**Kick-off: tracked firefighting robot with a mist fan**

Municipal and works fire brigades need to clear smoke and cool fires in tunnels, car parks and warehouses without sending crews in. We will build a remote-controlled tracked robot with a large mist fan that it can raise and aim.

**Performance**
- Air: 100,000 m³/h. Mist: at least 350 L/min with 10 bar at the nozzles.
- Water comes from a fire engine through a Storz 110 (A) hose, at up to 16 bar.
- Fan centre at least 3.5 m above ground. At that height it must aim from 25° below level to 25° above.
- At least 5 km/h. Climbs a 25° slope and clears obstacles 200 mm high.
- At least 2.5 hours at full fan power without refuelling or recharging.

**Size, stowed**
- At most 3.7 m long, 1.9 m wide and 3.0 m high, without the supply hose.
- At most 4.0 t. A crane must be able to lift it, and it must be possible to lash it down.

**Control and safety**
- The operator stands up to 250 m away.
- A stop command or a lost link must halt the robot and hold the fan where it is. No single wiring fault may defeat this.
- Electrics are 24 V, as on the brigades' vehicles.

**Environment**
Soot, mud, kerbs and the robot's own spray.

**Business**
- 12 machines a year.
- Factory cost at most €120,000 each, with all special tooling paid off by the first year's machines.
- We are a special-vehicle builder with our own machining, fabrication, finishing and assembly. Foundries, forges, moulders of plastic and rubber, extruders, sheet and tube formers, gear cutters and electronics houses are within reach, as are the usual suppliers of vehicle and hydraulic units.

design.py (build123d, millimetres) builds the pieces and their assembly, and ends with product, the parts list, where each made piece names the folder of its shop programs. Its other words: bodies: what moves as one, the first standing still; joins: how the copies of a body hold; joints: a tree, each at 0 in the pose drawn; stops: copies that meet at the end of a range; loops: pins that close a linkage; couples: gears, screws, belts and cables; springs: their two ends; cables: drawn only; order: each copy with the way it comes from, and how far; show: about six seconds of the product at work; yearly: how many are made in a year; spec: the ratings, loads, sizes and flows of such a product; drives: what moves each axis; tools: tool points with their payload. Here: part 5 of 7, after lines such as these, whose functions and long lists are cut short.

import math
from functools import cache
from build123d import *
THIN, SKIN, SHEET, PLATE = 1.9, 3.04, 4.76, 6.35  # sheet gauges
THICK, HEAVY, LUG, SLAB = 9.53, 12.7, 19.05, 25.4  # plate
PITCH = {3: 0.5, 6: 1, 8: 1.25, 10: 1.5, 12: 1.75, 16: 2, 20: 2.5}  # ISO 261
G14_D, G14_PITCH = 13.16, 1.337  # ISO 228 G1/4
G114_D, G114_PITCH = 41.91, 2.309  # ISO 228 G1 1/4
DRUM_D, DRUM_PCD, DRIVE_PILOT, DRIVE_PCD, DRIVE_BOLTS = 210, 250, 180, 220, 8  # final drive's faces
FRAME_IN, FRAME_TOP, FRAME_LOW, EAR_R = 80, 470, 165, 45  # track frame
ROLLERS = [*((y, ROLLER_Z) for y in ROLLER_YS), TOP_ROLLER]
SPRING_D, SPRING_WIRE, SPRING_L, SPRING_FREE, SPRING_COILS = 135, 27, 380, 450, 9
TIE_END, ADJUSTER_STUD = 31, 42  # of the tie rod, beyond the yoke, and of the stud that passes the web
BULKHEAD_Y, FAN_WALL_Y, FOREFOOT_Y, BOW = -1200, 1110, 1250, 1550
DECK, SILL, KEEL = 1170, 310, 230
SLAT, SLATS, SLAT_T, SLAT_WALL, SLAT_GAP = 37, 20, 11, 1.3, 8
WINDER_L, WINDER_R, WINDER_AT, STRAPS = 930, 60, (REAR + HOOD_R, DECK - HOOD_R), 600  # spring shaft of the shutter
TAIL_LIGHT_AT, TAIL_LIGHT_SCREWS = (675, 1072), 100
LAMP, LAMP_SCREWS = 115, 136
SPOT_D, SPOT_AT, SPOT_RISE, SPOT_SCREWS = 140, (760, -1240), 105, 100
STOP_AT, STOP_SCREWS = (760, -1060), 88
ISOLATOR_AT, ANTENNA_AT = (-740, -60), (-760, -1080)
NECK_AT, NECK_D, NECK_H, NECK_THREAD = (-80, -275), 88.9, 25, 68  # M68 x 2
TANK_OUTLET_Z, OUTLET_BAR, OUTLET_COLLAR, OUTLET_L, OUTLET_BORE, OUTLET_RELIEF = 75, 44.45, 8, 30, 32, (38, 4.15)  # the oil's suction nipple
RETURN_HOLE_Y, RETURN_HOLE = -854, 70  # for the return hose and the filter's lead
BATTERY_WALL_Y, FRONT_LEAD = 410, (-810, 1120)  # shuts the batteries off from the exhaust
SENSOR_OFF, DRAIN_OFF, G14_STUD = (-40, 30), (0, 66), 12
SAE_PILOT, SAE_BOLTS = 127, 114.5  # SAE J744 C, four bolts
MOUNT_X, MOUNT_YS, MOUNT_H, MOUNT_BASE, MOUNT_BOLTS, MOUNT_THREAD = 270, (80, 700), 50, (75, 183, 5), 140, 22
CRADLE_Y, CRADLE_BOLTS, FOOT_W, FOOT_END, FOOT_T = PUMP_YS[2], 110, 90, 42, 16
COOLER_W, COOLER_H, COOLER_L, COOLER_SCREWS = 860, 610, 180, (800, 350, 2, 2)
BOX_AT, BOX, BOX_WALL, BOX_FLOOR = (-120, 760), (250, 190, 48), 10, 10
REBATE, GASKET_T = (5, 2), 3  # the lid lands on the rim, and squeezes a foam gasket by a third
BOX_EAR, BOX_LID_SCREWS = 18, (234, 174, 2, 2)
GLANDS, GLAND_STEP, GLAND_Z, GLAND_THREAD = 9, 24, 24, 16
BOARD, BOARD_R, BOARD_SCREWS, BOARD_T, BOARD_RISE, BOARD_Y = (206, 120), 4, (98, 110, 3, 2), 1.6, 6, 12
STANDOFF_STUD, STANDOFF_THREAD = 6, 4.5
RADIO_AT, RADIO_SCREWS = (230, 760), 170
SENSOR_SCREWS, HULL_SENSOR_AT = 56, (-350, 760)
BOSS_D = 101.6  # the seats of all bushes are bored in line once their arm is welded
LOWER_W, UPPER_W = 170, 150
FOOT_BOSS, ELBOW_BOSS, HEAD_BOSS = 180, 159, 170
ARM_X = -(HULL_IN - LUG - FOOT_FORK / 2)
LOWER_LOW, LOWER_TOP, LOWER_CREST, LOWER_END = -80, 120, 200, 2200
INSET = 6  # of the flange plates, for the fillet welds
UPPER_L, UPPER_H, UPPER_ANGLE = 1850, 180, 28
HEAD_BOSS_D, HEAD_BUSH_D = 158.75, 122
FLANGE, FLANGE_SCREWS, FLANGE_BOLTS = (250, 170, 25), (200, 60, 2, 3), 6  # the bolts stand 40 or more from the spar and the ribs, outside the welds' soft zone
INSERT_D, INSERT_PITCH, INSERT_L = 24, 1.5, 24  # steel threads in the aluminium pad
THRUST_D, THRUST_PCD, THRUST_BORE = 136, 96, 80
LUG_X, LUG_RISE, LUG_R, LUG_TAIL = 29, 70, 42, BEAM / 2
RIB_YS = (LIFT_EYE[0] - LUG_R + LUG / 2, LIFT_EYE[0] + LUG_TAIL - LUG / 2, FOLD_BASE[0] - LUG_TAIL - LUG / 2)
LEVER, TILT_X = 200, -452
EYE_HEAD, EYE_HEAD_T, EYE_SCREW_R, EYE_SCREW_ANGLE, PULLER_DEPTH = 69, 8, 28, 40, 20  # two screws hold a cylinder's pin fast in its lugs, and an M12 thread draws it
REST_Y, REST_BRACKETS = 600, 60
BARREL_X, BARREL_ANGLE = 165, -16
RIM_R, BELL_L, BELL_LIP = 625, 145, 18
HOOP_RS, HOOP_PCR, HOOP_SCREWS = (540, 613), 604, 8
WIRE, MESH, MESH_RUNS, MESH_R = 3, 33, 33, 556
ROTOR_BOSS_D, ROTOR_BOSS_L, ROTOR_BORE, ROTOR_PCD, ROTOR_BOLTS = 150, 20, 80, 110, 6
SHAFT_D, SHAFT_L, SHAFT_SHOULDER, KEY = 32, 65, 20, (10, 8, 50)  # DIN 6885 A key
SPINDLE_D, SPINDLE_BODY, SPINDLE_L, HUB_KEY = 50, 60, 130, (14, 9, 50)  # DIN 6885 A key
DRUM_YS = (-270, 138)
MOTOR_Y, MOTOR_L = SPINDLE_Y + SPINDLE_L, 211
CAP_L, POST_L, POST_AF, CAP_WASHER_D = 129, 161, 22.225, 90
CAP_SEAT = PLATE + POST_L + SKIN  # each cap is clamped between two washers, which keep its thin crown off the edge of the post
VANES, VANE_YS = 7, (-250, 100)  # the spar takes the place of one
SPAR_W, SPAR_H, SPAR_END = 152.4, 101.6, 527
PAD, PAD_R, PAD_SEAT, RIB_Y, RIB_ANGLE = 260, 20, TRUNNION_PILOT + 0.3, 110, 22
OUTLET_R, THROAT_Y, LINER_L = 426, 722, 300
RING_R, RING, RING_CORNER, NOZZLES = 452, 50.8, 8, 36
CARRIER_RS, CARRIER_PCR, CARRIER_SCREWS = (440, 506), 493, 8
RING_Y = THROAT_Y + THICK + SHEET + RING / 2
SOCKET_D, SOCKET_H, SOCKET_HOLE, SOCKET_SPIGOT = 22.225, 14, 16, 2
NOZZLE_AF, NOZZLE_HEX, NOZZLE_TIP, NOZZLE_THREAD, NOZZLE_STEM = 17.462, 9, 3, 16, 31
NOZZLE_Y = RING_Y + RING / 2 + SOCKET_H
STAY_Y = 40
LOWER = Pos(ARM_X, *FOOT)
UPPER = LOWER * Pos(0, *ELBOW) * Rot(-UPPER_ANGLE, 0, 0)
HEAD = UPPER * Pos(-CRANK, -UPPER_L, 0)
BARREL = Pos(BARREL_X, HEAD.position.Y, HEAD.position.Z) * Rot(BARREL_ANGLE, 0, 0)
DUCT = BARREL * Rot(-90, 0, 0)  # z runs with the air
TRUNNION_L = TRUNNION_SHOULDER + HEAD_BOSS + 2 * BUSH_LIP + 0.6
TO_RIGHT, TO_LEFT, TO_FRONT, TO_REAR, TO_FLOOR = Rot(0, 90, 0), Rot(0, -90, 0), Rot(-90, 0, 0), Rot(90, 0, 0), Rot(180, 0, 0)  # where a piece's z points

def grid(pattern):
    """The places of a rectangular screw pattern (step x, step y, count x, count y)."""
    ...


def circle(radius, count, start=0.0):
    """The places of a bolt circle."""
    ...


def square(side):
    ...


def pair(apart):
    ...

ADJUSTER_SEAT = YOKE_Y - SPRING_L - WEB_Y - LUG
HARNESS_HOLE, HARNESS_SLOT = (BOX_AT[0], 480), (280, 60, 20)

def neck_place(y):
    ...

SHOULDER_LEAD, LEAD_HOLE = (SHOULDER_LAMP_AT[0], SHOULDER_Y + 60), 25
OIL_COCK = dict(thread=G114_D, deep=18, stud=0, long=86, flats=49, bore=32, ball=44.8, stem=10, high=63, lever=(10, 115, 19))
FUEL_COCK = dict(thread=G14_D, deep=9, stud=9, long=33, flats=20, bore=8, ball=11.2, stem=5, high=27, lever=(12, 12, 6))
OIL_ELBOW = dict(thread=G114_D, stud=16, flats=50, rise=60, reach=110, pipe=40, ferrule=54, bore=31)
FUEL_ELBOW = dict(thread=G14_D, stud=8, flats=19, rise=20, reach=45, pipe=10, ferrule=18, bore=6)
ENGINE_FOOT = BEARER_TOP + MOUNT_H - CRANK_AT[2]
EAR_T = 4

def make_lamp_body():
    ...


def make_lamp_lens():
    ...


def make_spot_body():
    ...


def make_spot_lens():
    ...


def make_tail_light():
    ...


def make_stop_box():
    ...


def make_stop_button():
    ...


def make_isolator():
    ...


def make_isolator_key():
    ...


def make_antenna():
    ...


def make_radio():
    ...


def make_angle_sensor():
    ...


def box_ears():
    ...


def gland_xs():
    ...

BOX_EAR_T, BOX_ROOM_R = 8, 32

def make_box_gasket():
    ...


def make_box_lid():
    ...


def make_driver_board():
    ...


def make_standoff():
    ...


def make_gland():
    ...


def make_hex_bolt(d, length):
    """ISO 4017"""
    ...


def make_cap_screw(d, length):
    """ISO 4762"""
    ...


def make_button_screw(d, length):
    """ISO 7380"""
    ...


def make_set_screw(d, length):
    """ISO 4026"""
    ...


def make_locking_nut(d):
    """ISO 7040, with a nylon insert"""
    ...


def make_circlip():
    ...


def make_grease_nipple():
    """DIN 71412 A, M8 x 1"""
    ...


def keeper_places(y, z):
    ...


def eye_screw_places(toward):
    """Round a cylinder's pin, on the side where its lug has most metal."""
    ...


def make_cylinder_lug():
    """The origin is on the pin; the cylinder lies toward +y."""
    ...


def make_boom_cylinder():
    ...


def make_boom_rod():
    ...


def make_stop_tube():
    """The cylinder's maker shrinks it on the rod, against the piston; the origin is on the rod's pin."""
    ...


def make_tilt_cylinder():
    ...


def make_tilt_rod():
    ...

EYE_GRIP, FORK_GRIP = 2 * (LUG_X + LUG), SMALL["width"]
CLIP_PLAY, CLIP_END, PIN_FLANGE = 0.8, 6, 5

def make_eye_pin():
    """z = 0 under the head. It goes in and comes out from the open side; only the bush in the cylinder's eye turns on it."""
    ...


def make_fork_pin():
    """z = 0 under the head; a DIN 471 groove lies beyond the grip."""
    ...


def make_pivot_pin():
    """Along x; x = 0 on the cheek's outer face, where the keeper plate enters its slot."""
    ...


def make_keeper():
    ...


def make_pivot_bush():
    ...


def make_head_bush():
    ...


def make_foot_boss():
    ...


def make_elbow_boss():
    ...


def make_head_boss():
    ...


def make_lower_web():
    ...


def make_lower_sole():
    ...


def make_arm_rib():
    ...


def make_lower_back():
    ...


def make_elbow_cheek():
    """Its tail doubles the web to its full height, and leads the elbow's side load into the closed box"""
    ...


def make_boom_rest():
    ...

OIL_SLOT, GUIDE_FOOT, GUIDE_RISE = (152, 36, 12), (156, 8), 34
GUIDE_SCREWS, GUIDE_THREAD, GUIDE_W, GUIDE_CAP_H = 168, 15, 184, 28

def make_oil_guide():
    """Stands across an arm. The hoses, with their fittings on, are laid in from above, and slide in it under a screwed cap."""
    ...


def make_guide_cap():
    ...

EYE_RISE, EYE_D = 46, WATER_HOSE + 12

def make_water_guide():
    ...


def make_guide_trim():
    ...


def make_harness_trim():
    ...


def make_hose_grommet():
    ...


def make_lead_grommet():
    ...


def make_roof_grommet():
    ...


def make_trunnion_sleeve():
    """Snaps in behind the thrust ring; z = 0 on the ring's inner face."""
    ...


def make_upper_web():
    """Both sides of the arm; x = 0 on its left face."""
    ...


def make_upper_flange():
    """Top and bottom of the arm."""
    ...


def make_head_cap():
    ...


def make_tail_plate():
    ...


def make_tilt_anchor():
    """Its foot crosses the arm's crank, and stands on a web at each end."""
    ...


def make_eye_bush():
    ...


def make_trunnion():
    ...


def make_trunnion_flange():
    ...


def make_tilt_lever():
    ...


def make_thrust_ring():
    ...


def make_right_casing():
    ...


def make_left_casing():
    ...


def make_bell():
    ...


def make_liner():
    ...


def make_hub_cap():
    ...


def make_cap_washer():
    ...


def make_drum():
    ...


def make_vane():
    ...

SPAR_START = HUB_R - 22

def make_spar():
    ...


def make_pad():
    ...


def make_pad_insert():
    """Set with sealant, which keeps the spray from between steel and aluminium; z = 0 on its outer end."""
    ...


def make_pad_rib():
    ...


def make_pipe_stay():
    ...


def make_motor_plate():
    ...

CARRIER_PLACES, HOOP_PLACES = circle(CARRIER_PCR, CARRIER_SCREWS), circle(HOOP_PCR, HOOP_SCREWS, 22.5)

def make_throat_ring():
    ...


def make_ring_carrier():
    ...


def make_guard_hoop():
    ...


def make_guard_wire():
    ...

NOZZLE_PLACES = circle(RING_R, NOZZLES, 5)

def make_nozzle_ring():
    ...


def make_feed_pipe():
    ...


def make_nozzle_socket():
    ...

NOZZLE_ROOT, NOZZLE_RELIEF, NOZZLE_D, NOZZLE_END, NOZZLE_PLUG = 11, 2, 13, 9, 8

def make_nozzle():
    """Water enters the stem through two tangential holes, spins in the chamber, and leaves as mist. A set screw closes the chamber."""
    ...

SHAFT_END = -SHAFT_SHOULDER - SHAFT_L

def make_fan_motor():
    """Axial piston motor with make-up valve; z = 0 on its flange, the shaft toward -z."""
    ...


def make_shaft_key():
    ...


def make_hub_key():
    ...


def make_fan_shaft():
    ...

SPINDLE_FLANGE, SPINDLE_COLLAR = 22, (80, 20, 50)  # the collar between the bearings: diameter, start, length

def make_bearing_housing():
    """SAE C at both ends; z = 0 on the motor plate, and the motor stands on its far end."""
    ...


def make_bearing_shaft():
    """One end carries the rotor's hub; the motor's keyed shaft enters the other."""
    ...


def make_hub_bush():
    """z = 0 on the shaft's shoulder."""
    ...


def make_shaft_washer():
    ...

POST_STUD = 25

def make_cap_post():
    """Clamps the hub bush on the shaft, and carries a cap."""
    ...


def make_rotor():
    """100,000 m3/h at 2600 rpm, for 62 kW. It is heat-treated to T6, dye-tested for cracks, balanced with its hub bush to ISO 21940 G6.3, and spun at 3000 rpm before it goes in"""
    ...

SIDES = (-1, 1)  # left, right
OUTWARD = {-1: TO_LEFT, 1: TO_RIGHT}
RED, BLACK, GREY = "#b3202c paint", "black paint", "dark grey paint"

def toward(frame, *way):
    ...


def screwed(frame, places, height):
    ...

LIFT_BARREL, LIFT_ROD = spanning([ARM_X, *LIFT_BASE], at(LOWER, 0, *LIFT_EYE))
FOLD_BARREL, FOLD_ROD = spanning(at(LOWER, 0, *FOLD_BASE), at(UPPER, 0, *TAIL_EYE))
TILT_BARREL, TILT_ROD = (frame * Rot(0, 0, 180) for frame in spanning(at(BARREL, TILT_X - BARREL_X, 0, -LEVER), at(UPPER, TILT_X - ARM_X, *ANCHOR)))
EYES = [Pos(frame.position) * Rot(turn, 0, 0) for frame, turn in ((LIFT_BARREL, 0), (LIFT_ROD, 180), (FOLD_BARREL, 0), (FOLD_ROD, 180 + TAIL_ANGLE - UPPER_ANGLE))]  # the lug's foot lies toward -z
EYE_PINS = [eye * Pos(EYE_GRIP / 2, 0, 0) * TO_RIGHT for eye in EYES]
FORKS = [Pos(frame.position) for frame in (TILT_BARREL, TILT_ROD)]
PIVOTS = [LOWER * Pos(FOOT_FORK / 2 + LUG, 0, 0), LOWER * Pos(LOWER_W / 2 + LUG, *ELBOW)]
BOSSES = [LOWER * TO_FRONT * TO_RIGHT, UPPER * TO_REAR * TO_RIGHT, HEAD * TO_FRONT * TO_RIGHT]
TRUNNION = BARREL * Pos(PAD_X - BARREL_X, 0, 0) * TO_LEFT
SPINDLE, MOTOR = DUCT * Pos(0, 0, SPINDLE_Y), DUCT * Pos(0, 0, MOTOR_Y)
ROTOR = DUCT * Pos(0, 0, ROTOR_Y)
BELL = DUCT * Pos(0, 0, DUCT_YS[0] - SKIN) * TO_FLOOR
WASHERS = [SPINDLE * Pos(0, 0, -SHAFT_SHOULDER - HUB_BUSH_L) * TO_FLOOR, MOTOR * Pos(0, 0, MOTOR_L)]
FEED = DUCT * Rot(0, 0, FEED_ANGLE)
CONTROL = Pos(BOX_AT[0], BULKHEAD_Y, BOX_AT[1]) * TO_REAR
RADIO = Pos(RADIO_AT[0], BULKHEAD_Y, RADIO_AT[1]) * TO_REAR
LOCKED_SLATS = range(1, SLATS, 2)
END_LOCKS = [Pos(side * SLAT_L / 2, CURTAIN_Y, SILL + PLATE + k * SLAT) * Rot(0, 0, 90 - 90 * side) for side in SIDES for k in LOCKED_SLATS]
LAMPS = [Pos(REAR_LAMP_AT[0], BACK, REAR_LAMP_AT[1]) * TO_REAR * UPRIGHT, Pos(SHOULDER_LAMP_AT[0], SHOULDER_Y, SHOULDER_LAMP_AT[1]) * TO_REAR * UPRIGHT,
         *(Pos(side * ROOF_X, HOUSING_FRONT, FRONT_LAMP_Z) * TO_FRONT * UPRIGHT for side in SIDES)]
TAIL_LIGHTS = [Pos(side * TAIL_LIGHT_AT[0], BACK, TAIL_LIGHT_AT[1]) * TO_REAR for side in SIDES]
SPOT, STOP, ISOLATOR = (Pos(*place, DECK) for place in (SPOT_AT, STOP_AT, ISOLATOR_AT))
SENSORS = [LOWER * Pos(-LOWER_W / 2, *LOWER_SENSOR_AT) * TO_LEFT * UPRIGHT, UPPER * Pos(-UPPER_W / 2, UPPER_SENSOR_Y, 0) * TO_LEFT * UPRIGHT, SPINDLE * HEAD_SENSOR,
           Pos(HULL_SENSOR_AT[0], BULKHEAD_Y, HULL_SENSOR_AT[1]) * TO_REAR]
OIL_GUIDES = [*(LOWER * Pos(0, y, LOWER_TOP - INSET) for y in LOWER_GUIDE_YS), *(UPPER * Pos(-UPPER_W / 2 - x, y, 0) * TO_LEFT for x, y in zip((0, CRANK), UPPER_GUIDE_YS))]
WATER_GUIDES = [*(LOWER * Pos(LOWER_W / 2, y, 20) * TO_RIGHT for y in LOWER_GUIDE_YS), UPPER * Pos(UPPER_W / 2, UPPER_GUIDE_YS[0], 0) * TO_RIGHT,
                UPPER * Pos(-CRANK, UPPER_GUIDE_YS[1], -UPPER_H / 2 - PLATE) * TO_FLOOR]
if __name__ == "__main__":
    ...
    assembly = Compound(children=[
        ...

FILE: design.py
        *[place * make_cap_screw(6, 16) for place in screwed(CONTROL, box_ears(), BOX_EAR_T)],  # Box screw
        *[place * make_standoff() for place in screwed(CONTROL * Pos(0, BOARD_Y), grid(BOARD_SCREWS), BOX_FLOOR)],  # Standoff
        CONTROL * Pos(0, BOARD_Y, BOX_FLOOR + BOARD_RISE) * make_driver_board(),  # Driver board-1
        *[place * make_button_screw(3, 5) for place in screwed(CONTROL * Pos(0, BOARD_Y), grid(BOARD_SCREWS), BOX_FLOOR + BOARD_RISE + BOARD_T)],  # Board screw
        *[CONTROL * Pos(x, -BOX[1] / 2, GLAND_Z) * TO_REAR * make_gland() for x in gland_xs()],  # Gland
        CONTROL * Pos(0, 0, BOX[2] - REBATE[1]) * make_box_gasket(),  # Box gasket-1
        CONTROL * Pos(0, 0, BOX[2]) * make_box_lid(),  # Box lid-1
        *[place * make_cap_screw(6, 16) for place in screwed(CONTROL, grid(BOX_LID_SCREWS), BOX[2] + PLATE)],  # Box lid screw
        RADIO * make_radio(),  # Radio receiver-1
        *[place * make_button_screw(6, 10) for place in screwed(RADIO, pair(RADIO_SCREWS), EAR_T)],  # Radio screw
        Pos(*ANTENNA_AT, DECK) * make_antenna(),  # Antenna-1
        *[place * make_lamp_body() for place in LAMPS],  # Work lamp
        *[place * make_lamp_lens() for place in LAMPS],  # Work lamp lens
        *[place * make_button_screw(6, 12) for lamp in LAMPS for place in screwed(lamp, pair(LAMP_SCREWS), EAR_T)],  # Lamp screw
        *[place * make_tail_light() for place in TAIL_LIGHTS],  # Tail light
        *[place * make_button_screw(6, 10) for light in TAIL_LIGHTS for place in screwed(light, pair(TAIL_LIGHT_SCREWS), EAR_T)],  # Tail light screw
        SPOT * make_spot_body(),  # Spot lamp-1
        SPOT * make_spot_lens(),  # Spot lamp lens-1
        *[place * make_hex_bolt(6, 12) for place in screwed(SPOT, pair(SPOT_SCREWS), EAR_T)],  # Spot lamp bolt
        STOP * make_stop_box(),  # Stop station-1
        STOP * make_stop_button(),  # Stop button-1
        ISOLATOR * make_isolator(),  # Isolator-1
        ISOLATOR * make_isolator_key(),  # Isolator key-1
        *[place * make_button_screw(6, 12) for switch in (STOP, ISOLATOR) for place in screwed(switch, pair(STOP_SCREWS), EAR_T)],  # Switch screw
        *[place * make_angle_sensor() for place in SENSORS],  # Angle sensor
        *[place * make_button_screw(6, 10) for sensor in SENSORS for place in screwed(sensor, pair(SENSOR_SCREWS), EAR_T)],  # Sensor screw

        *[eye * Pos(side * (LUG_X + LUG / 2), 0, 0) * make_cylinder_lug() for eye in EYES[:3] for side in SIDES],  # Cylinder lug
        *[place * make_boom_cylinder() for place in (LIFT_BARREL, FOLD_BARREL)],  # Boom cylinder
        *[place * make_boom_rod() for place in (LIFT_ROD, FOLD_ROD)],  # Boom rod
        *[place * make_stop_tube() for place in (LIFT_ROD, FOLD_ROD)],  # Stop tube
        *[place * make_eye_pin() for place in EYE_PINS],  # Eye pin
        *[place * make_cap_screw(6, 20) for pin in EYE_PINS for place in screwed(pin, eye_screw_places(0), EYE_HEAD_T)],  # Eye screw
        *[place * make_pivot_pin() for place in PIVOTS],  # Pivot pin
        *[place * make_keeper() for place in PIVOTS],  # Keeper
        *[place * Pos(THICK, y, z) * TO_RIGHT * make_hex_bolt(10, 25) for place in PIVOTS for y, z in keeper_places(0, 0)],  # Keeper bolt
        *[frame * Pos(side * length / 2, 0, 0) * OUTWARD[side] * make_pivot_bush() for frame, length in ((LOWER, FOOT_BOSS), (UPPER, ELBOW_BOSS)) for side in SIDES],  # Pivot bush
        *[frame * Pos(d / 2, 0, 0) * TO_RIGHT * make_grease_nipple() for frame, d in zip(BOSSES, (BOSS_D, BOSS_D, HEAD_BOSS_D))],  # Grease nipple
        Pos(ARM_X, REST_Y, DECK) * make_boom_rest(),  # Boom rest-1
        Pos(ARM_X, REST_Y, DECK - PLATE) * TO_FLOOR * make_locking_nut(8),  # Rest nut-1
        *[LOWER * Pos(side * (LOWER_W - PLATE) / 2, 0, 0) * make_lower_web() for side in SIDES],  # Lower web
        LOWER * Pos(0, 0, LOWER_LOW + INSET) * make_lower_sole(),  # Lower sole-1
        *[LOWER * Pos(0, y, LOWER_LOW + INSET + THICK) * make_arm_rib() for y in RIB_YS],  # Arm rib
        LOWER * make_lower_back(),  # Lower back-1
        BOSSES[0] * make_foot_boss(),  # Foot boss-1
        *[LOWER * Pos(side * (LOWER_W + LUG) / 2, 0, 0) * make_elbow_cheek() for side in SIDES],  # Elbow cheek
        *[place * make_oil_guide() for place in OIL_GUIDES],  # Oil guide
        *[place * Pos(0, 0, GUIDE_RISE) * TO_FRONT * make_guide_trim() for place in OIL_GUIDES],  # Guide trim
        *[place * Pos(0, 0, GUIDE_RISE) * make_guide_cap() for place in OIL_GUIDES],  # Guide cap
        *[place * make_cap_screw(6, 40) for guide in OIL_GUIDES for place in screwed(guide, pair(GUIDE_SCREWS), GUIDE_RISE + GUIDE_CAP_H)],  # Guide screw
        Pos(HARNESS_HOLE[0], BULKHEAD_Y + PLATE / 2, HARNESS_HOLE[1]) * TO_FRONT * make_harness_trim(),  # Harness trim-1
        *[place * make_water_guide() for place in WATER_GUIDES],  # Water guide
        *[place * Pos(0, 0, EYE_RISE) * TO_FRONT * make_hose_grommet() for place in WATER_GUIDES],  # Hose grommet
        Pos(*SHOULDER_LEAD, DECK - SKIN / 2) * make_lead_grommet(),  # Lead grommet-1
        Pos(FRONT_LEAD[0], BATTERY_WALL_Y, FRONT_LEAD[1]) * TO_FRONT * make_lead_grommet(),  # Lead grommet-2
        Pos(neck_place(0)[0], RETURN_HOLE_Y, DECK - SKIN / 2) * make_roof_grommet(),  # Roof grommet-1
        *[UPPER * Pos(x, 0, 0) * make_upper_web() for x in (-UPPER_W / 2, UPPER_W / 2 - PLATE)],  # Upper web
        *[UPPER * Pos(0, 0, z) * make_upper_flange() for z in (-UPPER_H / 2 - PLATE, UPPER_H / 2)],  # Upper flange
        BOSSES[2] * make_head_cap(),  # Head cap-1
        BOSSES[1] * make_elbow_boss(),  # Elbow boss-1
        BOSSES[2] * make_head_boss(),  # Head boss-1
        *[UPPER * Pos(side * (LUG_X + LUG / 2), 0, 0) * make_tail_plate() for side in SIDES],  # Tail plate
        UPPER * Pos(TILT_X - ARM_X, 0, 0) * make_tilt_anchor(),  # Tilt anchor-1
        *[HEAD * Pos(side * HEAD_BOSS / 2, 0, 0) * OUTWARD[side] * make_head_bush() for side in SIDES],  # Head bush
        TILT_BARREL * make_tilt_cylinder(),  # Tilt cylinder-1
        TILT_ROD * make_tilt_rod(),  # Tilt rod-1
        *[fork * TO_RIGHT * make_eye_bush() for fork in FORKS],  # Eye bush
        *[fork * Pos(-FORK_GRIP / 2, 0, 0) * TO_LEFT * make_fork_pin() for fork in FORKS],  # Fork pin
        *[fork * Pos(FORK_GRIP / 2 + CLIP_PLAY + 0.05, 0, 0) * TO_RIGHT * make_circlip() for fork in FORKS],  # Fork circlip

        TRUNNION * make_trunnion(),  # Trunnion-1
        TRUNNION * make_trunnion_flange(),  # Trunnion flange-1
        BARREL * Pos(TILT_X - BARREL_X, 0, 0) * make_tilt_lever(),  # Tilt lever-1
        *[place * make_hex_bolt(16, 45) for place in screwed(TRUNNION, grid(FLANGE_SCREWS), LUG)],  # Trunnion bolt
        TRUNNION * Pos(0, 0, TRUNNION_L) * make_thrust_ring(),  # Thrust ring-1
        TRUNNION * Pos(0, 0, TRUNNION_L) * make_trunnion_sleeve(),  # Trunnion sleeve-1
        *[place * make_cap_screw(6, 16) for place in screwed(TRUNNION, circle(THRUST_PCD / 2, 6), TRUNNION_L + PLATE)],  # Thrust screw
        DUCT * make_left_casing(),  # Left casing-1
        DUCT * make_right_casing(),  # Right casing-1
        BELL * make_bell(),  # Bell-1
        DUCT * Pos(0, 0, THROAT_Y - SKIN) * TO_FLOOR * make_liner(),  # Liner-1
        DUCT * Pos(0, 0, THROAT_Y) * make_throat_ring(),  # Throat ring-1
        DUCT * make_drum(),  # Drum-1
        DUCT * Pos(0, 0, DRUM_YS[0]) * make_motor_plate(),  # Motor plate-1
        *[DUCT * Rot(0, 0, 180 + 360 * k / VANES) * make_vane() for k in range(1, VANES)],  # Vane
        DUCT * Pos(-(SPAR_START + SPAR_END) / 2, 0, 0) * make_spar(),  # Spar-1
        TRUNNION * Pos(0, 0, -SLAB) * make_pad(),  # Pad-1
        *[place * make_pad_insert() for place in screwed(TRUNNION, grid(FLANGE_SCREWS), -0.5)],  # Pad insert
        *[DUCT * Pos(0, 0, side * RIB_Y) * make_pad_rib() for side in SIDES],  # Pad rib
        FEED * Pos(0, 0, STAY_Y) * make_pipe_stay(),  # Pipe stay-1
        BELL * Pos(0, 0, BELL_L) * make_guard_hoop(),  # Guard hoop-1
        *[BELL * Pos(0, 0, BELL_L - (k + 0.5) * WIRE) * Rot(0, 0, 90 * k) * make_guard_wire() for k in (0, 1)],  # Guard wire
        *[BELL * Pos(u, v, BELL_L - SKIN) * TO_FLOOR * make_button_screw(6, 16) for u, v in HOOP_PLACES],  # Guard screw
        *[place * make_locking_nut(6) for place in screwed(BELL, HOOP_PLACES, BELL_L + SKIN)],  # Guard nut
        DUCT * Pos(0, 0, THROAT_Y + THICK) * make_ring_carrier(),  # Ring carrier-1
        DUCT * Pos(0, 0, RING_Y) * make_nozzle_ring(),  # Nozzle ring-1
        FEED * Pos(RING_R + RING / 2, 0, RING_Y) * make_feed_pipe(),  # Feed pipe-1
        *[place * make_nozzle_socket() for place in screwed(DUCT, NOZZLE_PLACES, RING_Y + RING / 2)],  # Nozzle socket
        *[place * make_nozzle() for place in screwed(DUCT, NOZZLE_PLACES, NOZZLE_Y)],  # Nozzle
        *[place * TO_FLOOR * make_set_screw(8, NOZZLE_PLUG) for place in screwed(DUCT, NOZZLE_PLACES, NOZZLE_Y - NOZZLE_STEM)],  # Nozzle plug
        *[place * make_cap_screw(8, 16) for place in screwed(DUCT, CARRIER_PLACES, THROAT_Y + THICK + SHEET)],  # Ring screw
        MOTOR * make_fan_motor(),  # Fan motor-1
        MOTOR * make_fan_shaft(),  # Fan shaft-1
        *[place * make_hex_bolt(12, 40) for place in screwed(MOTOR, square(SAE_BOLTS), 18)],  # Motor bolt
        MOTOR * make_shaft_key(),  # Shaft key-1
        SPINDLE * make_bearing_housing(),  # Bearing housing-1
        SPINDLE * make_bearing_shaft(),  # Bearing shaft-1
        *[place * make_hex_bolt(12, 40) for place in screwed(SPINDLE * TO_FLOOR, square(SAE_BOLTS), LUG)],  # Housing bolt
        SPINDLE * make_hub_key(),  # Hub key-1
        SPINDLE * Pos(0, 0, -SHAFT_SHOULDER) * make_hub_bush(),  # Hub bush-1
        ROTOR * make_rotor(),  # Rotor-1
        *[ROTOR * Pos(u, v, -ROTOR_BOSS_L / 2) * TO_FLOOR * make_hex_bolt(10, 35) for u, v in circle(ROTOR_PCD / 2, ROTOR_BOLTS, 30)],  # Rotor bolt
        *[place * make_shaft_washer() for place in WASHERS],  # Shaft washer
        *[place * Pos(0, 0, PLATE) * make_cap_post() for place in WASHERS],  # Cap post
        *[place * Pos(0, 0, CAP_SEAT) * TO_FLOOR * make_hub_cap() for place in WASHERS],  # Hub cap
        *[place * Pos(0, 0, z) * make_cap_washer() for z in (CAP_SEAT + THIN, CAP_SEAT - SKIN) for place in WASHERS],  # Cap washer
        *[place * Pos(0, 0, CAP_SEAT + THIN + SKIN) * make_button_screw(10, 20) for place in WASHERS],  # Cap screw
    ])


# ================================================================ product
S235, S355, C45, CRMO, WEAR = "mild steel S235", "structural steel S355", "steel C45", "alloy steel 42CrMo4", "wear steel 450 HB"
INOX, AL_SHEET, AL_BAR = "stainless steel 304", "aluminium 5052-H32", "aluminium 6061-T6"


def made(material, finish, *names):
    return {name: {"folder": name.lower().replace(" ", "_"), "material": material, "finish": finish} for name in names}


def standard(size, *names):
    return {name: {"bought": size} for name in names}


def stainless(size, *names):
    return {name: {"bought": size, "material": "stainless steel A2", "finish": "stainless steel"} for name in names}


def unit(sold_as, material, finish, grams, threads=()):
    return {"bought": sold_as, "material": material, "finish": finish, "grams": grams, **({"threads": list(threads)} if threads else {})}


def thread(male, d, start, end, pitch=None):
    return {"male": male, "d": d, "pitch": pitch or PITCH[d], "from": list(start), "to": list(end)}


def each(name, first, last=None):
    """Copies 1 to first, or first to last."""
    return [f"{name}-{k}" for k in (range(1, first + 1) if last is None else range(first, last + 1))]


def share(name, count, k):
    """The k-th run of so many copies, from k = 0."""
    return each(name, k * count + 1, (k + 1) * count)


def joined(how, one, *others):
    return [[one, other, how] for other in others]


def put(names, way, travel):
    return {"put": [names] if isinstance(names, str) else names, "from": list(way), "travel": travel}


def led(names, *moves):
    return {"put": [names] if isinstance(names, str) else names, "path": [list(move) for move in moves]}


def group(name, first, *steps):
    return {"group": name, "steps": [{"put": first if isinstance(first, list) else [first]}, *steps]}


def scaled(way, length):
    return [length * v for v in way]


RIGHT, LEFT, FRONT, BEHIND, ABOVE, BELOW = (1, 0, 0), (-1, 0, 0), (0, 1, 0), (0, -1, 0), (0, 0, 1), (0, 0, -1)
OUTLET, INTAKE = toward(DUCT, 0, 0, 1), toward(DUCT, 0, 0, -1)
ARM_UP, ARM_DOWN, TO_HEAD, TO_ELBOW = toward(UPPER, 0, 0, 1), toward(UPPER, 0, 0, -1), toward(UPPER, 0, -1, 0), toward(UPPER, 0, 1, 0)
NAMES = ("left", "right")
WHEELS = len(ROLLERS)
# With the elbow at 0 or above, the barrel stays 340 over the deck at every foot and tilt. The elbow goes below 0 only to stow the boom, with foot and tilt at 0.
# The controller refuses that range otherwise, and holds both at 0 while the elbow is in it.
# Each cylinder ends its stroke within 4 degrees of its joint's range, and is the joint's end stop.
# The controller takes the three angles from the cylinders' stroke sensors, and drops the stop relays if the inclinometers disagree with them.
FOOT_RANGE, ELBOW_RANGE, TILT_RANGE = (0, 43), (-16, 54), (-25, 60)

FINAL_DRIVE = "track final drive: piston motor 34 cm3, planetary gearbox 28:1, spring brake, towing disconnect, speed pickup, 300 bar"
BOOM_CYLINDER = "hydraulic cylinder 100/56 x 300 with 25 mm stop tube (stroke 275), wide eyes with maintenance-free bushes for 40 mm pins, counterbalance valve, CAN stroke sensor, 180 bar"
TILT_CYLINDER = "hydraulic cylinder 63/35 x 280, forks for 30 mm pins, counterbalance valve, CAN stroke sensor, 180 bar"
FAN_MOTOR = "hydraulic axial piston motor 45 cm3, SAE C, keyed shaft 32, make-up valve, swivel ports, 350 bar (400 peak), 2600 rpm, 63 kW"
FILTER_UNIT, WORK_LAMP, SPOT_LAMP = "tank-top return oil filter 250 L/min with breather, clogging switch and neck seal", "LED work lamp 24 V 27 W, IP67", "LED spot lamp 24 V 36 W, IP67"
FAN_BEARINGS = "bearing housing (overhung-load adaptor), SAE C at both ends: two taper roller bearings 60 mm, seals, keyed bore 32, keyed shaft 50, 3000 rpm"
OIL_VALVE, FUEL_VALVE = "suction cock G1 1/4: full-bore brass ball valve, female threads, with lever", "fuel cock G1/4: brass ball valve with FKM seals, male to female, with T handle"
WHEEL_BEARING, WINDER = "ball bearing 6308-2RS C4, 40 x 90 x 23", "roller shutter spring shaft 50 x 930 with two 120 mm winding wheels and end stop"
G14_STUDS = [thread(True, G14_D, (0, 0, 0), (0, 0, -G14_STUD), G14_PITCH)]
STOP_UNIT, ISOLATOR_UNIT = "emergency stop station, 40 mm head, 2 NC, 24 V 6 A, IP65", "battery isolator switch 24 V 250 A, second pole for a 25 A fused outlet, minus terminal"

# Steel screws are class 8.8, those of undercarriage and trunnion 10.9; all that have no locking nut are set with threadlocker
pieces = {
    **made(S355, RED, "Hull side", "Bay side", "Belly", "Bulkhead", "Forefoot", "Bay floor", "Rear frame", "Bow plate", "Cross beam", "Beam flange", "Engine bearer",
           "Bumper", "Tow eye", "Rest bracket", "Pedestal cheek", "Inner frame plate", "Outer frame plate", "Frame top", "Frame web", "Yoke bar", "Yoke plate",
           "Nose rib", "Nose web", "Pump bearer", "Pump cradle", "Lifting rib",
           "Beam spigot", "Drive gusset", "Rear web", "Rear eye", "Fan wall", "Cylinder lug", "Lower web", "Lower sole", "Arm rib", "Lower back", "Foot boss", "Elbow cheek",
           "Upper web", "Upper flange", "Head cap", "Elbow boss", "Head boss", "Tail plate", "Tilt anchor", "Trunnion", "Trunnion flange", "Tilt lever"),
    **made(S235, RED, "Corner strip", "Deck", "Bumper cap", "Left floor", "Right floor", "Left back", "Right back", "Left roof", "Right roof", "Housing side",
           "Shoulder plate", "Pump lid", "Engine lid", "Lid strip", "Shutter guide", "Winder boss", "Battery wall", "Grease cover", "Oil guide", "Guide cap", "Water guide"),
    **made("steel DC01", RED, "Door"),
    **made(S235, BLACK, "Tank side", "Tank saddle", "Fuel saddle", "Tank neck", "Tank boss", "Oil outlet", "Fuel outlet", "Battery tray", "Battery strap"),
    **made(S235, S235, "Tank baffle", "Dip tube"),
    **made(S355, BLACK, "Idler disc", "Idler rim", "Idler hub"),
    **made(S355, "zinc steel", "Keeper", "Thrust ring", "Shaft washer", "Axle washer"),
    **made(WEAR, BLACK, "Sprocket"),
    **made(C45, BLACK, "Roller"),
    **made(C45, "zinc steel", "Roller axle", "Idler axle", "Roller spacer", "Idler spacer", "Slide collar", "Hub bush"),
    **made(CRMO, "chrome", "Eye pin", "Fork pin", "Pivot pin"),
    **made("spring steel", BLACK, "Recoil spring"),
    **made("phosphor bronze", "bronze", "Pivot bush", "Head bush"),
    **made("brass C360", "brass", "Nozzle"),
    **made(INOX, "stainless steel", "Grille", "Stack plate", "Downpipe", "Tail pipe", "Rain collar", "Heat shield", "Ring carrier", "Nozzle ring", "Nozzle socket", "Feed pipe",
           "Cap post", "Cap washer", "Axle shim"),
    **made(INOX, RED, "Inlet flange", "Strainer pot", "Pot end", "Riser", "Riser flange", "Guard hoop", "Guard wire"),
    **made(AL_SHEET, RED, "Left casing", "Right casing", "Bell", "Liner", "Throat ring", "Drum", "Vane", "Pad rib", "Pipe stay"),
    **made(AL_BAR, RED, "Spar", "Pad", "Motor plate"),
    **made(AL_SHEET, "aluminium", "Hood", "Hub cap", "Box lid"),
    **made(AL_BAR, "aluminium", "Control box"),
    **made("aluminium A356", "#7d5a50 paint", "Rotor"),
    **made("rubber EPDM", "black rubber", "Inlet gasket"),
    **made("foam", "black foam", "Box gasket", "Battery cushion", "Neck seal"),  # closed-cell EPDM with an adhesive back
    **made("FR4", "green", "Driver board"),
    **standard("ISO7380 M6x8", "Door screw"), **standard("ISO7380 M6x10", "Lid screw", "Grille screw", "Hood screw", "Radio screw", "Tail light screw", "Sensor screw"),
    **standard("ISO7380 M6x12", "Stack screw", "Lamp screw", "Switch screw"), **standard("ISO7380 M8x55", "Winder screw"),
    **standard("ISO7380 M6x16", "Funnel screw"), **standard("ISO7380 M3x5", "Board screw"),
    **standard("ISO4762 M6x16", "Box screw", "Box lid screw", "Thrust screw"), **standard("ISO4762 M6x20", "Eye screw"), **standard("ISO4762 M6x40", "Guide screw"),
    **standard("ISO4017 M6x10", "Tank bolt"), **standard("ISO4017 M6x12", "Spot lamp bolt", "Cleaner bolt"), **standard("ISO4017 M6x16", "Strap bolt"),
    **standard("ISO4017 M8x12", "Silencer bolt", "Header bolt"), **standard("ISO4017 M8x16", "Cover bolt"), **standard("ISO4017 M8x25", "Valve block bolt"),
    **standard("ISO4017 M10x20", "Cooler bolt"), **standard("ISO4017 M10x25", "Water valve bolt", "Keeper bolt"), **standard("ISO4017 M10x30", "Inlet bolt"),
    **standard("ISO4017 M12x20", "Mount bolt"), **standard("ISO4017 M12x40", "Pump bolt", "Cradle bolt"),
    **standard("ISO4017 M16x30", "Beam bolt"), **standard("ISO4017 M16x35", "Drive bolt", "Roller bolt", "Engine bolt"), **standard("ISO4017 M16x45", "Sprocket bolt", "Trunnion bolt"),
    **standard("ISO4017 M16x50", "Idler bolt"), **standard("ISO4032 M20", "Tie nut", "Adjuster nut"), **standard("ISO4035 M20", "Tie lock nut"),
    **standard("ISO7040 M8", "Valve block nut", "Rest nut"), **standard("CLINCH M6", "Roof nut"),
    **stainless("ISO7380 M6x16", "Guard screw"), **stainless("ISO7040 M6", "Guard nut"), **stainless("ISO7380 M10x20", "Cap screw"), **stainless("ISO4762 M8x16", "Ring screw"),
    **stainless("ISO4017 M10x35", "Rotor bolt"), **stainless("ISO4017 M12x40", "Motor bolt", "Housing bolt"), **stainless("ISO4026 M8x8", "Nozzle plug"),
    "Bearing inner": unit(WHEEL_BEARING, "steel", "steel", 210), "Bearing outer": unit(WHEEL_BEARING, "steel", "steel", 430),
    "Eye bush": unit("wrapped plain bush ISO 3547, bore 30, housing 34, 20 long", "mild steel strip with sintered bronze and PTFE lining", "tin-plated steel", 30),
    "Fork circlip": {**unit("shaft circlip DIN 471 30 x 1.5, groove 28.6 x 1.6", "spring steel", "blackened spring steel", 3.158), "flexible": True},
    "Pad insert": unit("key-locking thread insert M16, outside M24 x 1.5, 24 long", "stainless steel 303", "stainless steel", 46,
                       [thread(True, INSERT_D, (0, 0, 0), (0, 0, -INSERT_L), INSERT_PITCH), thread(False, 16, (0, 0, 0), (0, 0, -INSERT_L))]),
    "Shaft key": unit("parallel key DIN 6885 A 10 x 8 x 50", "steel", "steel", 30), "Hub key": unit("parallel key DIN 6885 A 14 x 9 x 50", "steel", "steel", 46),
    "Grease nipple": unit("grease nipple M8x1, DIN 71412 A, straight", "zinc steel", "zinc steel", 4.4, [thread(True, 8, (0, 0, -5.5), (0, 0, 0), 1)]),
    "Standoff": unit("hexagon stand-off M3, 6 high, with a stud 6 long", "brass", "brass", 1.4,
                     [thread(True, 3, (0, 0, 0), (0, 0, -STANDOFF_STUD)), thread(False, 3, (0, 0, BOARD_RISE), (0, 0, BOARD_RISE - STANDOFF_THREAD))]),
    "Gland": unit("cable gland M16 with sealing ring, without locknut, IP68", "pa6", "grey plastic", 6, [thread(True, GLAND_THREAD, (0, 0, 0), (0, 0, -7), 1.5)]),
    "Guide trim": unit("rubber edge trim for 12 mm plate, 355 long", "rubber NBR", "black rubber", 17),
    "Harness trim": unit("rubber edge trim for 6 mm plate, 650 long", "rubber NBR", "black rubber", 23),
    "Hose grommet": unit("rubber grommet for a 62 mm hole, 62 x 55, 6 mm panel", "rubber EPDM", "black rubber", 14),
    "Lead grommet": unit("rubber grommet for a 25 mm hole, 25 x 19, 3 mm panel", "rubber EPDM", "black rubber", 3),
    "Roof grommet": unit("rubber grommet for a 70 mm hole, 70 x 63, 3 mm panel", "rubber EPDM", "black rubber", 13),
    "Trunnion sleeve": {**unit("snap-in cable bush for an 80 mm hole, 80 x 77", "pa6", "black plastic", 6), "flexible": True},
    "Track": unit("rubber track 330 x 90 x 60, steel cords and cores, offset roller path", "rubber", "black rubber", 135000),
    "Travel motor": unit(FINAL_DRIVE, "cast iron", BLACK, 26000, [thread(False, 16, (u, v, -FRAME_IN), (u, v, 23 - FRAME_IN)) for u, v in circle(DRIVE_PCD / 2, DRIVE_BOLTS, 22.5)]),
    "Travel drum": unit(FINAL_DRIVE, "cast iron", RED, 28000, [thread(False, 16, (u, v, -SLAB / 2), (u, v, -SLAB / 2 - 20)) for u, v in circle(DRUM_PCD / 2, DRIVE_BOLTS, 22.5)]),
    "Track adjuster": unit("grease track adjuster 50 mm with spring seat and tie rod", "steel", BLACK, 14000,
                           [thread(True, 20, (0, 0, 4 - LUG), (0, 0, -ADJUSTER_STUD)), thread(True, 20, (0, 0, ADJUSTER_SEAT + SPRING_L + LUG - 4), (0, 0, ADJUSTER_SEAT + SPRING_L + LUG + TIE_END))]),
    "Engine": unit("charge-cooled turbo diesel engine 3.6 L, 100 kW at 2300 rpm, 24 V starter, 80 A suppressed alternator, controller with fuse and relay box, belt-driven pusher fan 540, "
                   "SAE 3 bell housing with coupling, insulating jackets on manifold and turbine", "cast iron", GREY, 396000,
                   [thread(False, 12, (u, 0, v), (u, 26, v)) for u, v in square(SAE_BOLTS)]),
    "Pump stack": unit("hydraulic pump stack, SAE C: closed-circuit pumps of 46, 46 and 56 cm3 with 24 cm3 charge pump, loop flushing and brake valve, 16 cm3 gear pump, "
                       "24 V proportional controls, support pad", "cast iron", BLACK, 105000,
                       [thread(False, 12, (u, CRADLE_Y, ENGINE_FOOT + LUG), (u, CRADLE_Y, ENGINE_FOOT + LUG + 24)) for u, _ in pair(CRADLE_BOLTS)]),
    "Engine mount": unit("captive rubber engine mount M16 with overload and rebound stops, base holes 140 apart, 1.5 kN static, 5 g shock", "steel", "zinc steel", 950,
                         [thread(False, 16, (0, 0, MOUNT_H), (0, 0, MOUNT_H - MOUNT_THREAD))]),
    "Cooler": unit("cooling pack with cowl, at 3.5 m3/s: water 65 kW, charge air 18 kW, oil 30 kW at 90 L/min with a 2 bar bypass", "aluminium", BLACK, 64000,
                   [thread(False, 10, (x, 0, z), (x, 20, z)) for x, z in grid(COOLER_SCREWS)]),
    "Header tank": unit("coolant header tank 3 L with 1 bar filler cap, vent and fill necks", "aluminium", BLACK, 1300),
    "Valve block": unit("proportional hydraulic valve block, three sections, 40 L/min, relief 180 bar, 24 V coils", "cast iron", "zinc steel", 22000),
    "Air cleaner": unit("dry air cleaner 8 inch with rain cap and bracket", "pp", "black plastic", 4500),
    "Silencer": unit("insulated exhaust silencer with catalyst and condensate drain, 200 x 370", "stainless steel", "stainless steel", 11500),
    "Exhaust clamp": unit("stepped exhaust band clamp (clip) 70 to 76, 50 wide", "stainless steel", "stainless steel", 330),
    "Exhaust bellows": unit("braided exhaust bellows 76 x 150 with socket and spigot, 15 mm of offset", "stainless steel", "stainless steel", 1100),
    "Oil cock": unit(OIL_VALVE, "brass", "nickel-plated brass", 650,
                     [thread(False, G114_D, (0, 0, z), (0, 0, z + OIL_COCK["deep"]), G114_PITCH) for z in (0, OIL_COCK["long"] - OIL_COCK["deep"])]),
    "Oil cock lever": unit(OIL_VALVE, "brass", "red plastic", 180),
    "Fuel cock": unit(FUEL_VALVE, "brass", "nickel-plated brass", 62, [thread(True, G14_D, (0, 0, 0), (0, 0, -FUEL_COCK["stud"]), G14_PITCH),
                                                                       thread(False, G14_D, (0, 0, FUEL_COCK["long"]), (0, 0, FUEL_COCK["long"] - FUEL_COCK["deep"]), G14_PITCH)]),
    "Fuel cock lever": unit(FUEL_VALVE, "brass", "black plastic", 7),
    "Oil elbow": unit("swaged hose elbow DN 32 with swivel stud G1 1/4 and seal", "zinc steel", "zinc steel", 950, [thread(True, G114_D, (0, 0, 0), (0, 0, -OIL_ELBOW["stud"]), G114_PITCH)]),
    "Fuel elbow": unit("swaged hose elbow DN 8 with swivel stud G1/4 and seal", "zinc steel", "zinc steel", 70, [thread(True, G14_D, (0, 0, 0), (0, 0, -FUEL_ELBOW["stud"]), G14_PITCH)]),
    "Oil temperature sensor": unit("temperature sensor G1/4 with seal, -40 to 150 C, 4 to 20 mA", "stainless steel", "stainless steel", 115, G14_STUDS),
    "Return filter": unit(FILTER_UNIT, "aluminium", "grey paint", 3200, [thread(True, NECK_THREAD, (0, 0, 0), (0, 0, -22), 2)]),
    "Filter lid": unit(FILTER_UNIT, "aluminium", RED, 700),
    "Fuel filler": unit("fuel filler neck M68 x 2 with seal, collar and vented cap", "pa6", "black plastic", 450, [thread(True, NECK_THREAD, (0, 0, 0), (0, 0, -22), 2)]),

    "Battery": unit("starter battery 12 V 74 Ah, EN 50342 L3", "pp", "black plastic", 18000),
    "Main fuse": unit("battery post clamp (clip) with 300 A fuse and cover, 58 V", "pa6", "red plastic", 210),
    "Winder shaft": unit(WINDER, "zinc steel", "zinc steel", 1300, [thread(False, 8, (0, 0, way * WINDER_L / 2), (0, 0, way * (WINDER_L / 2 - 20))) for way in SIDES]),
    "Winder drum": unit(WINDER, "aluminium", "aluminium", 900), "Strap clip": unit("roller shutter hanger clip for a 5 mm bead, with strap", "pa6", "black plastic", 6),
    "Slat": unit("roller shutter slat 37 x 11, anodised, cut to 928", "aluminium", "aluminium", 360),
    "Bottom slat": unit("roller shutter bottom slat 37 x 11, anodised, cut to 928, with lock hole and pull cord", "aluminium", "aluminium", 400),
    "End lock": unit("roller shutter end lock for a 37 x 11 slat", "pa6", "black plastic", 3),
    "Left funnel": unit("roller shutter inlet funnel for a 19 mm guide, left", "pa6", "black plastic", 55),
    "Right funnel": unit("roller shutter inlet funnel for a 19 mm guide, right", "pa6", "black plastic", 55),
    "Shutter screw": unit("knurled thumb screw M6 x 30, with collar, head 24 x 15", "stainless steel 303", "stainless steel", 31.5, [thread(True, 6, (0, 0, 0), (0, 0, -30))]),
    "Level sensor": unit("hydrostatic level sensor G1/4 with seal, 0 to 50 mbar, 4 to 20 mA", "stainless steel", "stainless steel", 110, G14_STUDS),
    "Drain valve": unit("oil drain valve G1/4 with seal and cap", "brass", "brass", 50, G14_STUDS),
    "Strainer": unit("basket strainer DN100, 1 mm mesh", "stainless steel", "stainless steel", 600),
    "Storz coupling": unit("Storz 110 (A) flanged inlet with hose coupling, 16 bar", "aluminium", "grey paint", 4200),
    "Water valve": unit("angle ball valve DN50, 16 bar, flange with seal, slow spring-return actuator 24 V 20 W", "stainless steel", RED, 7500),
    "Pressure sensor": unit("pressure sensor G1/4 with seal, 0 to 25 bar, CAN", "stainless steel", "stainless steel", 110, G14_STUDS),
    "Drain plug": unit("drain plug G1/4 with seal", "stainless steel", "stainless steel", 28, G14_STUDS),
    "Radio receiver": unit("radio remote receiver 433 MHz, 300 m, CAN, two safety stop contacts, 24 V 5 W", "pa6", "yellow plastic", 1100),
    "Antenna": unit("stub antenna 433 MHz, M6 through stud", "brass", "black rubber", 60, [thread(True, 6, (0, 0, 0), (0, 0, -12))]),
    "Work lamp": unit(WORK_LAMP, "aluminium", BLACK, 650), "Work lamp lens": unit(WORK_LAMP, "pc", "#c9cdbd plastic", 70),
    "Spot lamp": unit(SPOT_LAMP, "aluminium", GREY, 1100), "Spot lamp lens": unit(SPOT_LAMP, "pc", "#b9c0cc plastic", 80),
    "Tail light": unit("LED tail light 24 V 2 W, IP67", "pc", "#5c1c1c plastic", 50),
    "Stop station": unit(STOP_UNIT, "pc", "yellow plastic", 150), "Stop button": unit(STOP_UNIT, "pa6", "red plastic", 20),
    "Isolator": unit(ISOLATOR_UNIT, "pa6", "black plastic", 380), "Isolator key": unit(ISOLATOR_UNIT, "pa6", "red plastic", 30),
    "Angle sensor": unit("angle sensor (inclinometer), CAN, 24 V 1 W, IP67", "aluminium", "black plastic", 90),
    "Boom rest": unit("rubber stop buffer 60 x 21, M8 stud", "rubber", "black rubber", 110, [thread(True, 8, (0, 0, 0), (0, 0, -20))]),
    "Boom cylinder": unit(BOOM_CYLINDER, "steel", BLACK, 19500), "Boom rod": unit(BOOM_CYLINDER, "steel, hard chromed", "chrome", 14500),
    "Stop tube": unit(BOOM_CYLINDER, "steel", "steel", 380),
    "Tilt cylinder": unit(TILT_CYLINDER, "steel", BLACK, 7800), "Tilt rod": unit(TILT_CYLINDER, "steel, hard chromed", "chrome", 4800),
    "Fan motor": unit(FAN_MOTOR, "cast iron", BLACK, 20000, [thread(False, 12, (0, 0, MOTOR_L), (0, 0, MOTOR_L - 22))]),
    "Fan shaft": unit(FAN_MOTOR, "steel", "steel", 5000),
    "Bearing housing": unit(FAN_BEARINGS, "cast iron", BLACK, 11000,
                            [thread(False, 12, (u, v, z), (u, v, z + SPINDLE_FLANGE)) for z in (0, SPINDLE_L - SPINDLE_FLANGE) for u, v in square(SAE_BOLTS)]),
    "Bearing shaft": unit(FAN_BEARINGS, "steel", "steel", 4200, [thread(False, 12, (0, 0, SHAFT_END), (0, 0, SHAFT_END + 22))]),
}
pieces["Nozzle"]["threads"] = [thread(True, G14_D, (0, 0, -NOZZLE_RELIEF), (0, 0, -NOZZLE_THREAD), G14_PITCH),  # sealed and locked with thread sealant
                               thread(False, 8, (0, 0, -NOZZLE_STEM), (0, 0, NOZZLE_PLUG + 2 - NOZZLE_STEM))]
pieces["Nozzle socket"]["threads"] = pieces["Tank boss"]["threads"] = [thread(False, G14_D, (0, 0, SOCKET_H), (0, 0, -SOCKET_SPIGOT), G14_PITCH)]
pieces["Fuel outlet"]["threads"] = [thread(False, G14_D, (0, 0, SOCKET_H), (0, 0, SOCKET_H - G14_STUD), G14_PITCH)]
pieces["Oil outlet"]["threads"] = [thread(True, G114_D, (0, 0, OUTLET_L), (0, 0, OUTLET_COLLAR + OUTLET_RELIEF[1]), G114_PITCH)]
pieces["Pad"]["threads"] = [thread(False, INSERT_D, (u, v, SLAB), (u, v, 0), INSERT_PITCH) for u, v in grid(FLANGE_SCREWS)]
pieces["Cap post"]["threads"] = [thread(True, 12, (0, 0, 0), (0, 0, -POST_STUD)), thread(False, 10, (0, 0, POST_L), (0, 0, POST_L - 20))]

LEFT_NUTS, RIGHT_NUTS = each("Roof nut", 7), each("Roof nut", 8, 13)
CURTAIN = ["Bottom slat-1", *each("Slat", SLATS - 1)]
SADDLES, BAFFLES = ("Tank saddle-1", "Fuel saddle-1"), (each("Tank baffle", 1), each("Tank baffle", 2, 3))
TANK_STUBS = (["Oil outlet-1", *each("Tank boss", 3)], ["Fuel outlet-1", *each("Tank boss", 4, 6)])

# Welds are MAG on steel, and TIG on stainless steel and aluminium, with 309L filler where stainless meets mild steel; the guard's wires are resistance-welded.
joins = [
    *(join for side in each("Hull side", 2) for join in joined("weld", side, "Belly-1", "Bulkhead-1", "Forefoot-1", "Bay floor-1", "Deck-1", "Bow plate-1", *each("Cross beam", 2))),
    *joined("weld", "Belly-1", "Bulkhead-1", "Forefoot-1"), *joined("weld", "Bulkhead-1", "Bay floor-1", "Deck-1", *each("Pedestal cheek", 2)),
    *joined("weld", "Rear frame-1", "Bay floor-1", *each("Shutter guide", 2)),
    *joined("weld", "Cross beam-1", "Beam flange-1", "Beam flange-3", *each("Pedestal cheek", 2), *each("Cylinder lug", 2)),
    *(join for beam in each("Cross beam", 2) for join in joined("weld", beam, *each("Pump bearer", 2))),
    *joined("weld", "Cross beam-2", "Beam flange-2", "Beam flange-4", *each("Engine bearer", 2)), *([f"Beam flange-{k}", f"Beam spigot-{k}", "weld"] for k in range(1, 5)),
    *joined("weld", "Fan wall-1", "Belly-1", "Deck-1", *each("Hull side", 2), *each("Engine bearer", 2)),
    *(join for eye in each("Rear eye", 2) for join in joined("weld", eye, "Bay floor-1", "Bulkhead-1")),
    *joined("weld", "Deck-1", "Pedestal cheek-2", "Shoulder plate-1"), *joined("weld", "Hull side-1", "Pedestal cheek-1"),
    *joined("weld", "Bumper-1", "Bow plate-1", *each("Bumper cap", 2), *each("Tow eye", 2)),
    *joined("weld", "Inlet flange-1", "Left back-1", "Strainer pot-1"), *joined("weld", "Pot end-1", "Strainer pot-1", "Riser-1"), *joined("weld", "Riser-1", "Riser flange-1"),
    *joined("weld", "Left roof-1", "Shoulder plate-1"), *joined("weld", "Battery wall-1", "Left floor-1", "Hull side-1", "Left roof-1"),
    ["Stack plate-1", "Heat shield-1", "weld"], ["Tail pipe-1", "Rain collar-1", "weld"], ["Engine lid-1", "Lid strip-1", "weld"], ["Fuel outlet-1", "Dip tube-1", "weld"],
    *joined("clamp", "Exhaust clamp-1", "Tail pipe-1", "Silencer-1"), *joined("clamp", "Exhaust clamp-2", "Downpipe-1", "Silencer-1"),
    *joined("clamp", "Exhaust clamp-3", "Downpipe-1", "Exhaust bellows-1"), *joined("clamp", "Exhaust clamp-4", "Exhaust bellows-1", "Engine-1"),
    *([f"Slat-{k}", lock, "press"] for k, lock in zip([*LOCKED_SLATS] * 2, each("End lock", len(END_LOCKS)))),
    *joined("clamp", CURTAIN[-1], *each("Strap clip", 2)), *joined("glue", "Right roof-1", *each("Neck seal", 2)),
    *(join for bracket in each("Rest bracket", 2) for join in joined("weld", bracket, "Hull side-1", "Deck-1")),
    *joined("press", "Left roof-1", *LEFT_NUTS), *joined("press", "Right roof-1", *RIGHT_NUTS), ["Trunnion sleeve-1", "Thrust ring-1", "snap"],
    ["Box gasket-1", "Control box-1", "glue"], ["Battery cushion-1", "Battery strap-1", "glue"], ["Main fuse-1", "Battery-1", "clamp"],
    *([one, below, "rests"] for one, below in zip(CURTAIN, ["Bay floor-1", *CURTAIN])),  # each slat also hinges on the next
    *(join for rib in each("Arm rib", 3) for join in joined("weld", rib, "Lower sole-1", *each("Lower web", 2))), *joined("weld", "Arm rib-3", *each("Cylinder lug", 5, 6)),
    ["Eye bush-1", "Tilt lever-1", "press"], ["Eye bush-2", "Tilt anchor-1", "press"],
    *(join for k, web in enumerate(each("Lower web", 2)) for join in joined("weld", web, "Lower sole-1", "Lower back-1", "Foot boss-1", f"Elbow cheek-{k + 1}")),
    *([f"Boom rod-{k}", f"Stop tube-{k}", "press"] for k in (1, 2)),
    *joined("weld", "Lower sole-1", *each("Cylinder lug", 3, 6)), *joined("weld", "Lower back-1", *each("Oil guide", 2)), *joined("weld", "Lower web-2", *each("Water guide", 2)),
    *(join for web in each("Upper web", 2) for join in joined("weld", web, *each("Upper flange", 2), "Elbow boss-1", "Head boss-1", "Head cap-1")),
    *(join for tail in each("Tail plate", 2) for join in joined("weld", tail, "Elbow boss-1", *each("Upper flange", 2))),
    *joined("weld", "Head cap-1", *each("Upper flange", 2)), *joined("weld", "Upper web-1", *each("Oil guide", 3, 4)), ["Upper web-2", "Water guide-3", "weld"],
    ["Upper flange-1", "Water guide-4", "weld"], ["Upper flange-2", "Tilt anchor-1", "weld"],
    *joined("press", "Foot boss-1", *each("Pivot bush", 2)), *joined("press", "Elbow boss-1", *each("Pivot bush", 3, 4)), *joined("press", "Head boss-1", *each("Head bush", 2)),
    *joined("weld", "Trunnion-1", "Trunnion flange-1", "Tilt lever-1"),
    *joined("weld", "Drum-1", "Motor plate-1", "Spar-1", *each("Vane", VANES - 1)),
    *joined("weld", "Left casing-1", "Right casing-1", "Spar-1", "Vane-1", "Vane-6", *each("Pad rib", 2), "Pipe stay-1"), *joined("weld", "Right casing-1", *each("Vane", 2, 5)),
    *(join for half in ("Left casing-1", "Right casing-1") for join in joined("weld", half, "Bell-1", "Liner-1", "Throat ring-1")),
    *joined("weld", "Pad-1", "Spar-1", *each("Pad rib", 2)), *joined("weld", "Guard wire-1", "Guard hoop-1", "Guard wire-2"),
    *joined("weld", "Nozzle ring-1", "Ring carrier-1", "Feed pipe-1", *each("Nozzle socket", NOZZLES)),
]

bodies = {
    "frame": [],  # the two belts are on it, though they run round
    "lower arm": [*each("Lower web", 2), "Lower sole-1", *each("Arm rib", 3), "Lower back-1", "Foot boss-1", *each("Elbow cheek", 2), *each("Cylinder lug", 3, 6),
                  *each("Pivot bush", 2), "Grease nipple-1", *each("Oil guide", 2), *each("Guide trim", 2), *each("Guide cap", 2), *each("Guide screw", 4),
                  *each("Water guide", 2), *each("Hose grommet", 2),
                  "Pivot pin-2", "Keeper-2", *each("Keeper bolt", 3, 4), *each("Eye pin", 2, 3), *each("Eye screw", 3, 6), "Angle sensor-1", *each("Sensor screw", 2)],
    "upper arm": [*each("Upper web", 2), *each("Upper flange", 2), "Head cap-1", "Elbow boss-1", "Head boss-1", *each("Tail plate", 2), "Tilt anchor-1", "Eye bush-2",
                  *each("Pivot bush", 3, 4), *each("Head bush", 2), *each("Grease nipple", 2, 3), *each("Oil guide", 3, 4), *each("Guide trim", 3, 4), *each("Water guide", 3, 4),
                  *each("Guide cap", 3, 4), *each("Guide screw", 5, 8),
                  *each("Hose grommet", 3, 4), "Eye pin-4", *each("Eye screw", 7, 8), "Angle sensor-2", *each("Sensor screw", 3, 4)],
    "barrel": ["Trunnion-1", "Trunnion flange-1", "Tilt lever-1", "Eye bush-1", *each("Trunnion bolt", FLANGE_BOLTS), "Thrust ring-1", "Trunnion sleeve-1", *each("Thrust screw", 6),
               "Left casing-1", "Right casing-1", "Bell-1", "Liner-1", "Throat ring-1", "Drum-1", "Motor plate-1", *each("Vane", VANES - 1), "Spar-1", "Pad-1", *each("Pad rib", 2),
               *each("Pad insert", FLANGE_BOLTS), "Pipe stay-1", "Guard hoop-1", *each("Guard wire", 2), *each("Guard screw", HOOP_SCREWS), *each("Guard nut", HOOP_SCREWS),
               "Ring carrier-1", "Nozzle ring-1", "Feed pipe-1", *(copy for piece in ("Nozzle socket", "Nozzle", "Nozzle plug") for copy in each(piece, NOZZLES)),
               *each("Ring screw", CARRIER_SCREWS), "Fan motor-1", *each("Motor bolt", 4), "Shaft washer-2", "Cap post-2", "Hub cap-2", "Cap washer-2", "Cap washer-4", "Cap screw-2",
               "Bearing housing-1", *each("Housing bolt", 4), "Angle sensor-3", *each("Sensor screw", 5, 6)],
    "rotor": ["Fan shaft-1", "Shaft key-1", "Bearing shaft-1", "Hub key-1", "Hub bush-1", "Rotor-1", *each("Rotor bolt", ROTOR_BOLTS),
              "Shaft washer-1", "Cap post-1", "Hub cap-1", "Cap washer-1", "Cap washer-3", "Cap screw-1"],
    "winder": ["Winder drum-1"],
    "lift cylinder": ["Boom cylinder-1"], "lift rod": ["Boom rod-1", "Stop tube-1"], "elbow cylinder": ["Boom cylinder-2"], "elbow rod": ["Boom rod-2", "Stop tube-2"],
    "tilt cylinder": ["Tilt cylinder-1", "Fork pin-1", "Fork circlip-1"], "tilt rod": ["Tilt rod-1", "Fork pin-2", "Fork circlip-2"],
}
